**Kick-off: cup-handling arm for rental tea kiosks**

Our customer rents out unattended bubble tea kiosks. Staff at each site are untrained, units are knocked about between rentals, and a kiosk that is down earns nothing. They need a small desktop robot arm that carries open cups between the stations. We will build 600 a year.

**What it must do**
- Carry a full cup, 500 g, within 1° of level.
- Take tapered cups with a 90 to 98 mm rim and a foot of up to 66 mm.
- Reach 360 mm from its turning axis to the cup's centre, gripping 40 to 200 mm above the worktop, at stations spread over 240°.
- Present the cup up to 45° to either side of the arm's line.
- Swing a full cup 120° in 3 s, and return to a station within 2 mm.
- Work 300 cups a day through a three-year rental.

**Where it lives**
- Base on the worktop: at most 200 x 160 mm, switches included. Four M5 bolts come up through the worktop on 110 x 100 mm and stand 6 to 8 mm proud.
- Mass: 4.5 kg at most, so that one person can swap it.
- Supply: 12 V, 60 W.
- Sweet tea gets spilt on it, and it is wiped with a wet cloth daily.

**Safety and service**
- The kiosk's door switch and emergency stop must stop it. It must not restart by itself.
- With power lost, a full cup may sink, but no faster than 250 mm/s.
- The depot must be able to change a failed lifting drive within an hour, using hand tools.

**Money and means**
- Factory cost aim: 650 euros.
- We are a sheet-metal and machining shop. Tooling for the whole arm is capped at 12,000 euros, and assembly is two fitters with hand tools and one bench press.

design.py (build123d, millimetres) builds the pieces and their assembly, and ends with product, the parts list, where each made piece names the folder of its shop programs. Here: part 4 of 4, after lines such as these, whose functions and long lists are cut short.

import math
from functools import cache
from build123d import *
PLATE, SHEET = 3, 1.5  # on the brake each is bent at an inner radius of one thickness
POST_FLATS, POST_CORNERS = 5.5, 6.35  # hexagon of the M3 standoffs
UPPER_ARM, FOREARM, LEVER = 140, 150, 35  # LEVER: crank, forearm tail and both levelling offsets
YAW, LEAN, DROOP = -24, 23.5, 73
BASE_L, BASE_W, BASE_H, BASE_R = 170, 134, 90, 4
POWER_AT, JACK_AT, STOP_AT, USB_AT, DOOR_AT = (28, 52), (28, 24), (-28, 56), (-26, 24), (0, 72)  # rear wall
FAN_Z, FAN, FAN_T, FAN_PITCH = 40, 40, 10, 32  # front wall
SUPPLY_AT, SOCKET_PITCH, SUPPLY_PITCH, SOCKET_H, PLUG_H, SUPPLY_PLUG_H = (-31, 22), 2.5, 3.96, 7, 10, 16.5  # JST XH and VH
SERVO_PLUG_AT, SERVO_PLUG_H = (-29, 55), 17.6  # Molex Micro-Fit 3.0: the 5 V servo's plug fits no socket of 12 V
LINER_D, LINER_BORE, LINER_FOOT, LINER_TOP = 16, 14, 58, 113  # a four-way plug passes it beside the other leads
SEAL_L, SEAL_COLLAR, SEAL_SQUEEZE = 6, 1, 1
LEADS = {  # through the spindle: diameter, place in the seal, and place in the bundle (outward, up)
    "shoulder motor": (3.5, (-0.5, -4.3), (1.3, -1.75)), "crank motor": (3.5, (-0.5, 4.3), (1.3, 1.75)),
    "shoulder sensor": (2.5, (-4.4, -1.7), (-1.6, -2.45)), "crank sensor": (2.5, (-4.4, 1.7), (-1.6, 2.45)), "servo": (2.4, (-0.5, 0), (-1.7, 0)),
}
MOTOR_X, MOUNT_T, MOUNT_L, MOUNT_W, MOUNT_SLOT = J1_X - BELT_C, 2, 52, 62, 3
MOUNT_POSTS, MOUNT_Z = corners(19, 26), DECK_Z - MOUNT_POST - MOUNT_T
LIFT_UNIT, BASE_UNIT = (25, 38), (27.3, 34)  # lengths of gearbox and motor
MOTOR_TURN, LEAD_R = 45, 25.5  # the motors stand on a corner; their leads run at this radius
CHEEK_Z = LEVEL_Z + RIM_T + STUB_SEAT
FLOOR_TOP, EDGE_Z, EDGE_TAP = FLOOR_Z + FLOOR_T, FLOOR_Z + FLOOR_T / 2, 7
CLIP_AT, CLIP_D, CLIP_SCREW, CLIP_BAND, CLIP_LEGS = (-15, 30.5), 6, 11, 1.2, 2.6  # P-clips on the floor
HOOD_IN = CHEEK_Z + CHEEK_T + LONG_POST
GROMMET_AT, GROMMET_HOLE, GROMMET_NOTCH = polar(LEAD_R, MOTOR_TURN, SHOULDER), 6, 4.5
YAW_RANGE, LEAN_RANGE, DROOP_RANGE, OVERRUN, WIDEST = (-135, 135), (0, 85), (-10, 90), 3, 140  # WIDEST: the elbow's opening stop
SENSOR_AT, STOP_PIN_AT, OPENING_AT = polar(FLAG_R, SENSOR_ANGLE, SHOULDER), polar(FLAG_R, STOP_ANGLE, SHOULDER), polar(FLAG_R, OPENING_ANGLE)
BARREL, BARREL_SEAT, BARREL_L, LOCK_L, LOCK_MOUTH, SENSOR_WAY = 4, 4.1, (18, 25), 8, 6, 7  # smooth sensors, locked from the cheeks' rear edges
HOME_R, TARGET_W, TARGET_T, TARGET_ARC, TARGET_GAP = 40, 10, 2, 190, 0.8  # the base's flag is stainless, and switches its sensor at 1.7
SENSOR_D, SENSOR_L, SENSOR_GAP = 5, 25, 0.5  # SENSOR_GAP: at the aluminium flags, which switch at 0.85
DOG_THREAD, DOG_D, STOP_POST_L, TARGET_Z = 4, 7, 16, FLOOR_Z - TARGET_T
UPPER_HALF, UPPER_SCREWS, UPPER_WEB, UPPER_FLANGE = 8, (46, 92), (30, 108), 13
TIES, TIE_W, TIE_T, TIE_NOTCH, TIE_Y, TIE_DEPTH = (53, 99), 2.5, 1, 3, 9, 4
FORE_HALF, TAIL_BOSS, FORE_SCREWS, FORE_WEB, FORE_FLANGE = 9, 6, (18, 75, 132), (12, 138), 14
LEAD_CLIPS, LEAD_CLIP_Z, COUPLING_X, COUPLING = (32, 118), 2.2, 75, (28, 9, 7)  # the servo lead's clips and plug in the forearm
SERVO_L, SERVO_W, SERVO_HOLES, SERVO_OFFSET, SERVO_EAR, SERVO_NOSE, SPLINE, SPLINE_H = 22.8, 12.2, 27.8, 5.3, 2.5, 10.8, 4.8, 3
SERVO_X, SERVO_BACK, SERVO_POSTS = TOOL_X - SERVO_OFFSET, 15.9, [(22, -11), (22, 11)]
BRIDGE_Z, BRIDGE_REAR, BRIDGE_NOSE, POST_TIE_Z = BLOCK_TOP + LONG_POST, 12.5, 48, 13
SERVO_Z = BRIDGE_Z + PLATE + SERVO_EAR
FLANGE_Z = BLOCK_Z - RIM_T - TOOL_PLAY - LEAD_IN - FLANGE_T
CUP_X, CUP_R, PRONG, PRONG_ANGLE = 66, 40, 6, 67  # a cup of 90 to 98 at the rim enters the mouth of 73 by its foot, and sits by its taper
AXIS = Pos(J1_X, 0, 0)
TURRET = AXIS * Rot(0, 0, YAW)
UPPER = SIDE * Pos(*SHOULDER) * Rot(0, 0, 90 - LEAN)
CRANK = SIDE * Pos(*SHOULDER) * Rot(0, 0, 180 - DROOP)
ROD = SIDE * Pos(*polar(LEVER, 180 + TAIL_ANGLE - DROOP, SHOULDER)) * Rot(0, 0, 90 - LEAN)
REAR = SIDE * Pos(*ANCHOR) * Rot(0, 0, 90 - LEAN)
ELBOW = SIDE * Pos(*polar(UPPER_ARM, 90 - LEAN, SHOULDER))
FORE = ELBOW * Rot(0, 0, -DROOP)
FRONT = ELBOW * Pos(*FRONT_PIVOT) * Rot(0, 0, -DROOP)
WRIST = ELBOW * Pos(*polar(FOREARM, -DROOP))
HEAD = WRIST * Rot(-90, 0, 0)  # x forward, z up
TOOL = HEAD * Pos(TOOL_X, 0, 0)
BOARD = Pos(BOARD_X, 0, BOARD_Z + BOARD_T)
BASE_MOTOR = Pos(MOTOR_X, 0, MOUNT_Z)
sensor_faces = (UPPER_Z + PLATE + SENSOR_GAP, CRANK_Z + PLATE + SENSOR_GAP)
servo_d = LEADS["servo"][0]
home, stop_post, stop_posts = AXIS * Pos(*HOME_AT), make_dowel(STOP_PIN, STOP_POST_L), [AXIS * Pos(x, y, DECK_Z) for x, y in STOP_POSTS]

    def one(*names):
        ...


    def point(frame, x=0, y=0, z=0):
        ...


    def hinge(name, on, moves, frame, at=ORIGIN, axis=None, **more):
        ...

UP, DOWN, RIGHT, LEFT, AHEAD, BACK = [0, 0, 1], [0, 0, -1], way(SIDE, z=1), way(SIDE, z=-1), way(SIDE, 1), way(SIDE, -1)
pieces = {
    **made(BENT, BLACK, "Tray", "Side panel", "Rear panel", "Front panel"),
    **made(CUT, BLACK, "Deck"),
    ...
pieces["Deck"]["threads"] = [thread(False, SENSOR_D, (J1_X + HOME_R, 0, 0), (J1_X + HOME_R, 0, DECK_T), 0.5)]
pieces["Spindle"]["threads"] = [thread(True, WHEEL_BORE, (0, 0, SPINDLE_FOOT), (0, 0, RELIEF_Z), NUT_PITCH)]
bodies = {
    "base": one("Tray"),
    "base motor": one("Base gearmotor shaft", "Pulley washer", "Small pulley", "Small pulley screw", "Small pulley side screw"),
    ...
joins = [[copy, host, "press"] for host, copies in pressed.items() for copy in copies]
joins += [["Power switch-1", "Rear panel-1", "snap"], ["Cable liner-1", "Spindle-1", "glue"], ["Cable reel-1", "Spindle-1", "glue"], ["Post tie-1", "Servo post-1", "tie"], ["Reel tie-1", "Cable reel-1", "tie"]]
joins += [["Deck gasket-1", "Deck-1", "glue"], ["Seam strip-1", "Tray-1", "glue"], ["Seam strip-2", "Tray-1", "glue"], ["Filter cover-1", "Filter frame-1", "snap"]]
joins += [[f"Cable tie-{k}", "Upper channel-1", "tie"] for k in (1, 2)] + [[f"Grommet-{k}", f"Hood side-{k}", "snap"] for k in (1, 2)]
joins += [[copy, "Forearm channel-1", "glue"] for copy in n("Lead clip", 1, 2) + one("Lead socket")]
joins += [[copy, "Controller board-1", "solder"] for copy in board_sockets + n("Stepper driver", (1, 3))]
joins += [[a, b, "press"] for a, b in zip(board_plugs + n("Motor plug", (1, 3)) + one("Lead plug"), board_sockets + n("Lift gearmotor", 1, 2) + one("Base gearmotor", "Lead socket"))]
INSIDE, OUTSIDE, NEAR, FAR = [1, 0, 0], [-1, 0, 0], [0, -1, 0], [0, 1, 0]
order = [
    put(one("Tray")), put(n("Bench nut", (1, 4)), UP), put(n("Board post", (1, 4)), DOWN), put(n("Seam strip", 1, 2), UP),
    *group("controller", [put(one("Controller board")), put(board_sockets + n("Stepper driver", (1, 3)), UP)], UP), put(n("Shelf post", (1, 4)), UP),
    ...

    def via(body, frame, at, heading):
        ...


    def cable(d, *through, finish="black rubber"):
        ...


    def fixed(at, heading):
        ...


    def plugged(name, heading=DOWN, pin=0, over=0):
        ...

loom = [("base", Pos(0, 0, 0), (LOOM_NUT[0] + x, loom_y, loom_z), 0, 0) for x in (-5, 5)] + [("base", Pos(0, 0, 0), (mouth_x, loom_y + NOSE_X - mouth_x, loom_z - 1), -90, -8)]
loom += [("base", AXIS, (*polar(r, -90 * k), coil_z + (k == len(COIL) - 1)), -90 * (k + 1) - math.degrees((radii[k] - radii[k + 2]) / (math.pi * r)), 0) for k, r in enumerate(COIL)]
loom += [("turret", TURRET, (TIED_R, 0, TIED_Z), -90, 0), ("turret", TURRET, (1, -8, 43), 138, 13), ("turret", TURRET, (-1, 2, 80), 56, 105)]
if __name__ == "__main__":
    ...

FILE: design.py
    def riser(name):
        """From its plug along the bundle's way, and up the hollow spindle to the seal."""
        _, (x, y), (out, up) = LEADS[name]
        start = via("base", BOARD, (*SERVO_PLUG_AT, SERVO_PLUG_H), UP) if name == "servo" else plugged(name, UP)
        bundled = [via(body, frame * Pos(*at) * Rot(0, 0, bearing) * Rot(0, -climb, 0), (0, out, up), (1, 0, 0)) for body, frame, at, bearing, climb in loom]
        return [start, *bundled, *[via("turret", TURRET, (x, y, z), UP) for z in (LINER_TOP - SEAL_L, LINER_TOP + SEAL_COLLAR)]]

    def turret_run(j, *steps):
        return [via("turret", TURRET, (x, j * y, z), (u, j * v, w)) for (x, y, z), (u, v, w) in steps]

    def clipped(offset):
        return [((CLIP_AT[0] + x, CLIP_AT[1] + offset, FLOOR_TOP + CLIP_D / 2 + CLIP_BAND), (1, 0, 0)) for x in (-5, 5)]

    def motor_lead(name, j):
        plug_y = CHEEK_Z + PLATE + sum(LIFT_UNIT) - 11
        return cable(LEADS[name][0], *riser(name), *turret_run(
            j, ((-13, 4.3, 126), (-1, 0, 0)), ((-32, 17, 121), (0, 1, -0.5)), *clipped(-1.25), ((20, 33, 113), (1, 0, 0)), ((46, 33, 113), (1, 0, 0)), ((60, 32, 128), UP),
            ((59, 32, 143), (-0.2, 0, 1)), ((GROMMET_AT[0], HOOD_IN - 2, GROMMET_AT[1]), (0, 1, 0)), ((GROMMET_AT[0], plug_y, GROMMET_AT[1]), (0, 1, 0))))

    def sensor_lead(name, j, end):
        return cable(LEADS[name][0], *riser(name), *turret_run(
            j, ((-13, 1.7, 122.5), (-1, 0, 0)), ((-36, 18, 115), (0, 1, -0.1)), *clipped(1.75), ((SENSOR_AT[0] - 9, end + 9, SENSOR_AT[1] - 2), (1, 0, 0.3)), ((SENSOR_AT[0], end, SENSOR_AT[1]), (0, -1, 0))))

    def run(body, frame, *steps):
        return [via(body, frame, at, heading) for at, heading in steps]

    # The servo's lead has a free loop in the turret for the shoulder's range. It lies loosely round the back of the elbow pin and under the wrist pin,
    # so that opening the elbow and raising the forearm give it slack. It is gripped on both sides of each joint, and has a plug in the forearm.
    ALONG, wall, tied, clip_y, plug_y = (1, 0, 0), -BASE_L / 2, UPPER_HALF - SHEET - 1.3, SHEET + LEAD_CLIP_Z - FORE_HALF, SHEET + COUPLING[2] / 2 - FORE_HALF
    post_x, post_y = SERVO_POSTS[0][0] - (POST_CORNERS + servo_d) / 2, SERVO_POSTS[0][1]
    servo_extension = cable(
        servo_d, *riser("servo"), *run("turret", TURRET, ((-9, 0, 127), (-1, 0, 0.7)), ((-20, -4, 140), (0, -0.3, 1)), ((-8, -9, 152), ALONG)),
        *run("upper arm", UPPER, ((12, 17, 9), (0.5, -1, 0)), ((24, 6.8, 8), (1, -0.35, -0.1)), ((38, 4.5, 4), (1, 0, -0.3)), *[((x, tied, 0), ALONG) for x in TIES], ((120, 5, 3.5), (1, 0.15, 0.1)), ((UPPER_ARM, 9, 5), ALONG)),
        *run("forearm", FORE, ((-8, 4.2, 5), (0.5, 0.9, 0)), ((1, 9, 5), (1, -0.1, 0)), *[((LEAD_CLIPS[0] + x, clip_y, 0), ALONG) for x in (-3, 3)], ((COUPLING_X - COUPLING[0] / 2, plug_y, 0), ALONG)),
    )
    servo_lead = cable(
        servo_d, *run("forearm", FORE, ((COUPLING_X + COUPLING[0] / 2, plug_y, 0), ALONG), ((LEAD_CLIPS[1], clip_y, 0), ALONG), ((FORE_WEB[1], clip_y - 0.5, 0), ALONG)),
        *run("head", HEAD, ((1, -2, -6.5), (1, -0.3, -0.2)), ((10.5, -7, -0.5), (1, -1.2, 2.3)), ((post_x, post_y, POST_TIE_Z), UP), ((post_x - 1, post_y - 1, BRIDGE_Z + 4), (0, -0.1, 1)),
             ((SERVO_X - 8.5, -15, SERVO_Z + 8), (1, -0.3, 0.5)), ((SERVO_X + 2, -SERVO_W / 2, SERVO_Z + 13), (0, 1, 0))),
    )
    supply = [via("base", BOARD, (SUPPLY_AT[0], SUPPLY_AT[1] + j * SUPPLY_PITCH / 2, SUPPLY_PLUG_H), DOWN) for j in (-1, 1)]

    # Rails
    #   12 V, 5 A: adapter, power socket, power switch, supply plug (10 A), fuse, reverse diode. It feeds the fan (0.08 A), the three home sensors, the logic regulator and the stop loop.
    #   12 V drives, 3 A: through relay K1, precharged to 1.6 V under the supply before it closes. It feeds the three stepper drivers and the servo's converter.
    #   5 V logic, 0.1 A: controller and USB bridge; it stays on when the drives are cut. 5 V servo, 2 A: off with the drives.
    # Stopping
    #   The stop button and the door socket lie in series, on one plug that fits no other socket; the kiosk wires its door switch and its emergency stop to that socket. The controller reads the loop at PC4 and ramps the axes down.
    #   One line wakes the drivers and holds all three relays. Comparator U5 pulls it down 0.3 s after the loop opens, and at once if the supply falls under 9.6 V, whatever the controller does.
    #   The drivers sleep in that instant, and the relays fall within 10 ms on dead windings: K1 cuts the drives, K2 and K3 short the lift motors. The loop alone feeds their coils, as a second channel.
    #   The shorted windings brake with up to 1.4 N m, and the gearboxes rub with 0.15, against 1.3 of load: a cup of 500 g sinks at about 110 mm/s. The host parks the arm low before a door is opened.
    #   The relays close again only when the host orders it (PB2), and not if the drive rail stayed up with the loop open (PC3). Opening the USB port does not reset the controller.
    # Loads and inputs
    #   Base, shoulder and crank motor: drivers A1, A2 and A3 (2.2 A a phase), each by a cable of four cores and a 3 A plug. There are no holding brakes or encoders.
    #   Base, shoulder and crank sensor: inputs PC0, PC1 and PC2, each by three cores. Servo: output PB1, by three cores along the arm and a plug of its own kind. Fan: 12 V rail. USB socket: bridge U2.
    #   The five leads through the spindle are fine-stranded drag chain cable.
    cables = [
        motor_lead("shoulder motor", -1),
        motor_lead("crank motor", 1),
        sensor_lead("shoulder sensor", -1, sensor_faces[0] + BARREL_L[0]),
        sensor_lead("crank sensor", 1, sensor_faces[1] + BARREL_L[1]),
        servo_extension,
        servo_lead,
        cable(3.5, fixed((MOTOR_X, LEAD_R, MOUNT_Z - sum(BASE_UNIT) + 11), UP), fixed((-28, 40, 30), (0.6, 0.8, 0.4)), fixed((-12, 47.5, 34), INSIDE), plugged("base motor")),
        cable(2.5, via("base", home, (0, 0, TARGET_Z - TARGET_GAP - SENSOR_L), DOWN), fixed((61.5, 14, 63), (0, 1, -0.1)), fixed((60, 42, 59), (0, 1, -0.2)), fixed((58, 55, 44), DOWN), plugged("base sensor")),
        *[cable(1.2, fixed((BASE_L / 2 - 6, FAN / 2, FAN_Z - 8 + j), FAR), fixed((66, 40, 29 + j), (-0.7, 0.7, 0)), plugged("fan", pin=j / 2), finish=colour) for j, colour in ((-1, "red plastic"), (1, "black plastic"))],
        cable(3.5, fixed((wall + 18, USB_AT[0], USB_AT[1]), INSIDE), fixed((-45, -34, 28), (1, -0.5, 0.3)), fixed((-15, -48, 32.5), (1, -0.2, 0)), plugged("usb")),
        *[cable(1.2, fixed((wall + 23, STOP_AT[0] + 4 * j, STOP_AT[1]), INSIDE), fixed((-22, j - 28, 36), (1, 0, -0.6)), plugged("stop loop", pin=(j - 1) / 2)) for j in (-1, 1)],
        *[cable(1.2, fixed((wall + 11, DOOR_AT[0] + 2 * j, DOOR_AT[1]), INSIDE), fixed((-66, j - 5, 62), (0, -0.6, -1)), fixed((-56, j - 24, 42), (1, -0.7, -0.6)), fixed((-24, j - 25, 30), INSIDE), fixed((-10, j - 21, 29), (1, 0.7, 0)), plugged("stop loop", pin=(j + 3) / 2)) for j in (-1, 1)],
        cable(1.8, fixed((wall + 18.5, JACK_AT[0] + 3, JACK_AT[1]), INSIDE), fixed((-52, 34, 38), UP), fixed((wall + 19.5, POWER_AT[0] + 3.5, POWER_AT[1]), OUTSIDE), finish="red plastic"),
        cable(1.8, fixed((wall + 19.5, POWER_AT[0] - 3.5, POWER_AT[1]), INSIDE), fixed((-42, 25, 44), (1, 0, -0.7)), fixed((-15, 22.5, 33.5), (1, -0.2, 0)), supply[0], finish="red plastic"),
        cable(1.8, fixed((wall + 18.5, JACK_AT[0] - 3, JACK_AT[1]), INSIDE), fixed((-44, 29, 31), (1, 0, 0.4)), fixed((-15, 26, 33.5), (1, -0.2, 0)), supply[1]),
    ]

    product = {
        "name": "Desktop parallelogram arm with cup fork",
        "yearly": 600,
        "pieces": pieces,
        "bodies": bodies,
        "joins": joins,
        "joints": [
            hinge("base", "base", "turret", AXIS * Pos(0, 0, BASE_H), axis=UP, range=[yaw - YAW for yaw in YAW_RANGE]),
            hinge("base motor", "base", "base motor", BASE_MOTOR, axis=UP),
            # The controller also keeps upper arm and forearm 32 to 138 degrees apart, and the fork over the worktop; each range stands alone here
            hinge("shoulder", "turret", "upper arm", UPPER, range=[lean - LEAN for lean in LEAN_RANGE], after={"crank": -25}),
            hinge("crank", "turret", "crank", CRANK, range=[droop - DROOP for droop in DROOP_RANGE], after={"shoulder": 14}),
            hinge("elbow", "upper arm", "forearm", ELBOW),
            hinge("crank pin", "crank", "drive rod", ROD),
            hinge("anchor", "turret", "rear link", REAR),
            hinge("right triangle", "upper arm", "right triangle", ELBOW),
            hinge("left triangle", "upper arm", "left triangle", ELBOW),
            hinge("front pivot", "right triangle", "front link", FRONT),
            hinge("wrist", "forearm", "head", WRIST),
            hinge("tool", "head", "fork", TOOL, axis=UP, range=[-90, 90]),  # with a cup in the fork, 55 each way
        ],
        "loops": [
            {"between": ["drive rod", "forearm"], "at": point(ROD, UPPER_ARM), "axis": LEFT},
            {"between": ["rear link", "right triangle"], "at": point(REAR, UPPER_ARM), "axis": LEFT},
            {"between": ["rear link", "left triangle"], "at": point(REAR, UPPER_ARM), "axis": LEFT},
            {"between": ["front link", "head"], "at": point(FRONT, FOREARM), "axis": LEFT},
        ],
        "couples": [
            {"follows": "base motor", "drive": "base", "between": ["Small pulley-1", "Large pulley-1"], "belt": "Belt-1"},
        ],
        "drives": [  # peak: holding torque x ratio x efficiency; rated: what is left of it at the 60 degrees a second of a full cup; speed: empty
            # Within the controller's limits, weight and payload ask 1.3 N m of the shoulder and 1.05 of the crank
            {"joint": "base", "by": ["Base gearmotor-1", "Base gearmotor shaft-1"], "rated": 1.5, "peak": 2.3, "speed": 180},
            {"joint": "shoulder", "by": ["Lift gearmotor-1", "Lift gearmotor shaft-1"], "rated": 2.6, "peak": 3.6, "speed": 180},
            {"joint": "crank", "by": ["Lift gearmotor-2", "Lift gearmotor shaft-2"], "rated": 2.6, "peak": 3.6, "speed": 180},
            {"joint": "tool", "by": ["Servo-1", "Servo output-1"], "rated": 0.17, "peak": 0.5, "speed": 480},
        ],
        "tools": [{"on": "Cup fork-1", "at": point(TOOL, CUP_X, 0, FLANGE_Z), "payload_kg": 0.5}],
        "cables": cables,
        "order": order,
        "show": [
            {"move": {"base": -30, "shoulder": 49.5, "crank": 9}, "seconds": 1},
            {"move": {"shoulder": 57.5, "crank": -13}, "seconds": 0.7},
            {"move": {"shoulder": 33.5, "crank": -23}, "seconds": 0.6},
            {"move": {"shoulder": 20, "crank": -48}, "seconds": 0.7},
            {"move": {"base": 110, "tool": 40}, "seconds": 1.8},
            {"move": {"tool": -52}, "seconds": 0.7},
            {"move": {"base": 0, "shoulder": 0, "crank": 0, "tool": 0}, "seconds": 1.4},
        ],
        "carries": [{"on": one("Cup fork"), "newtons": 5}],
        "stands": False,
        "mounted": one("Tray"),
        "spec": {"grams": 3400, "volts": 12, "watts": 60},
    }
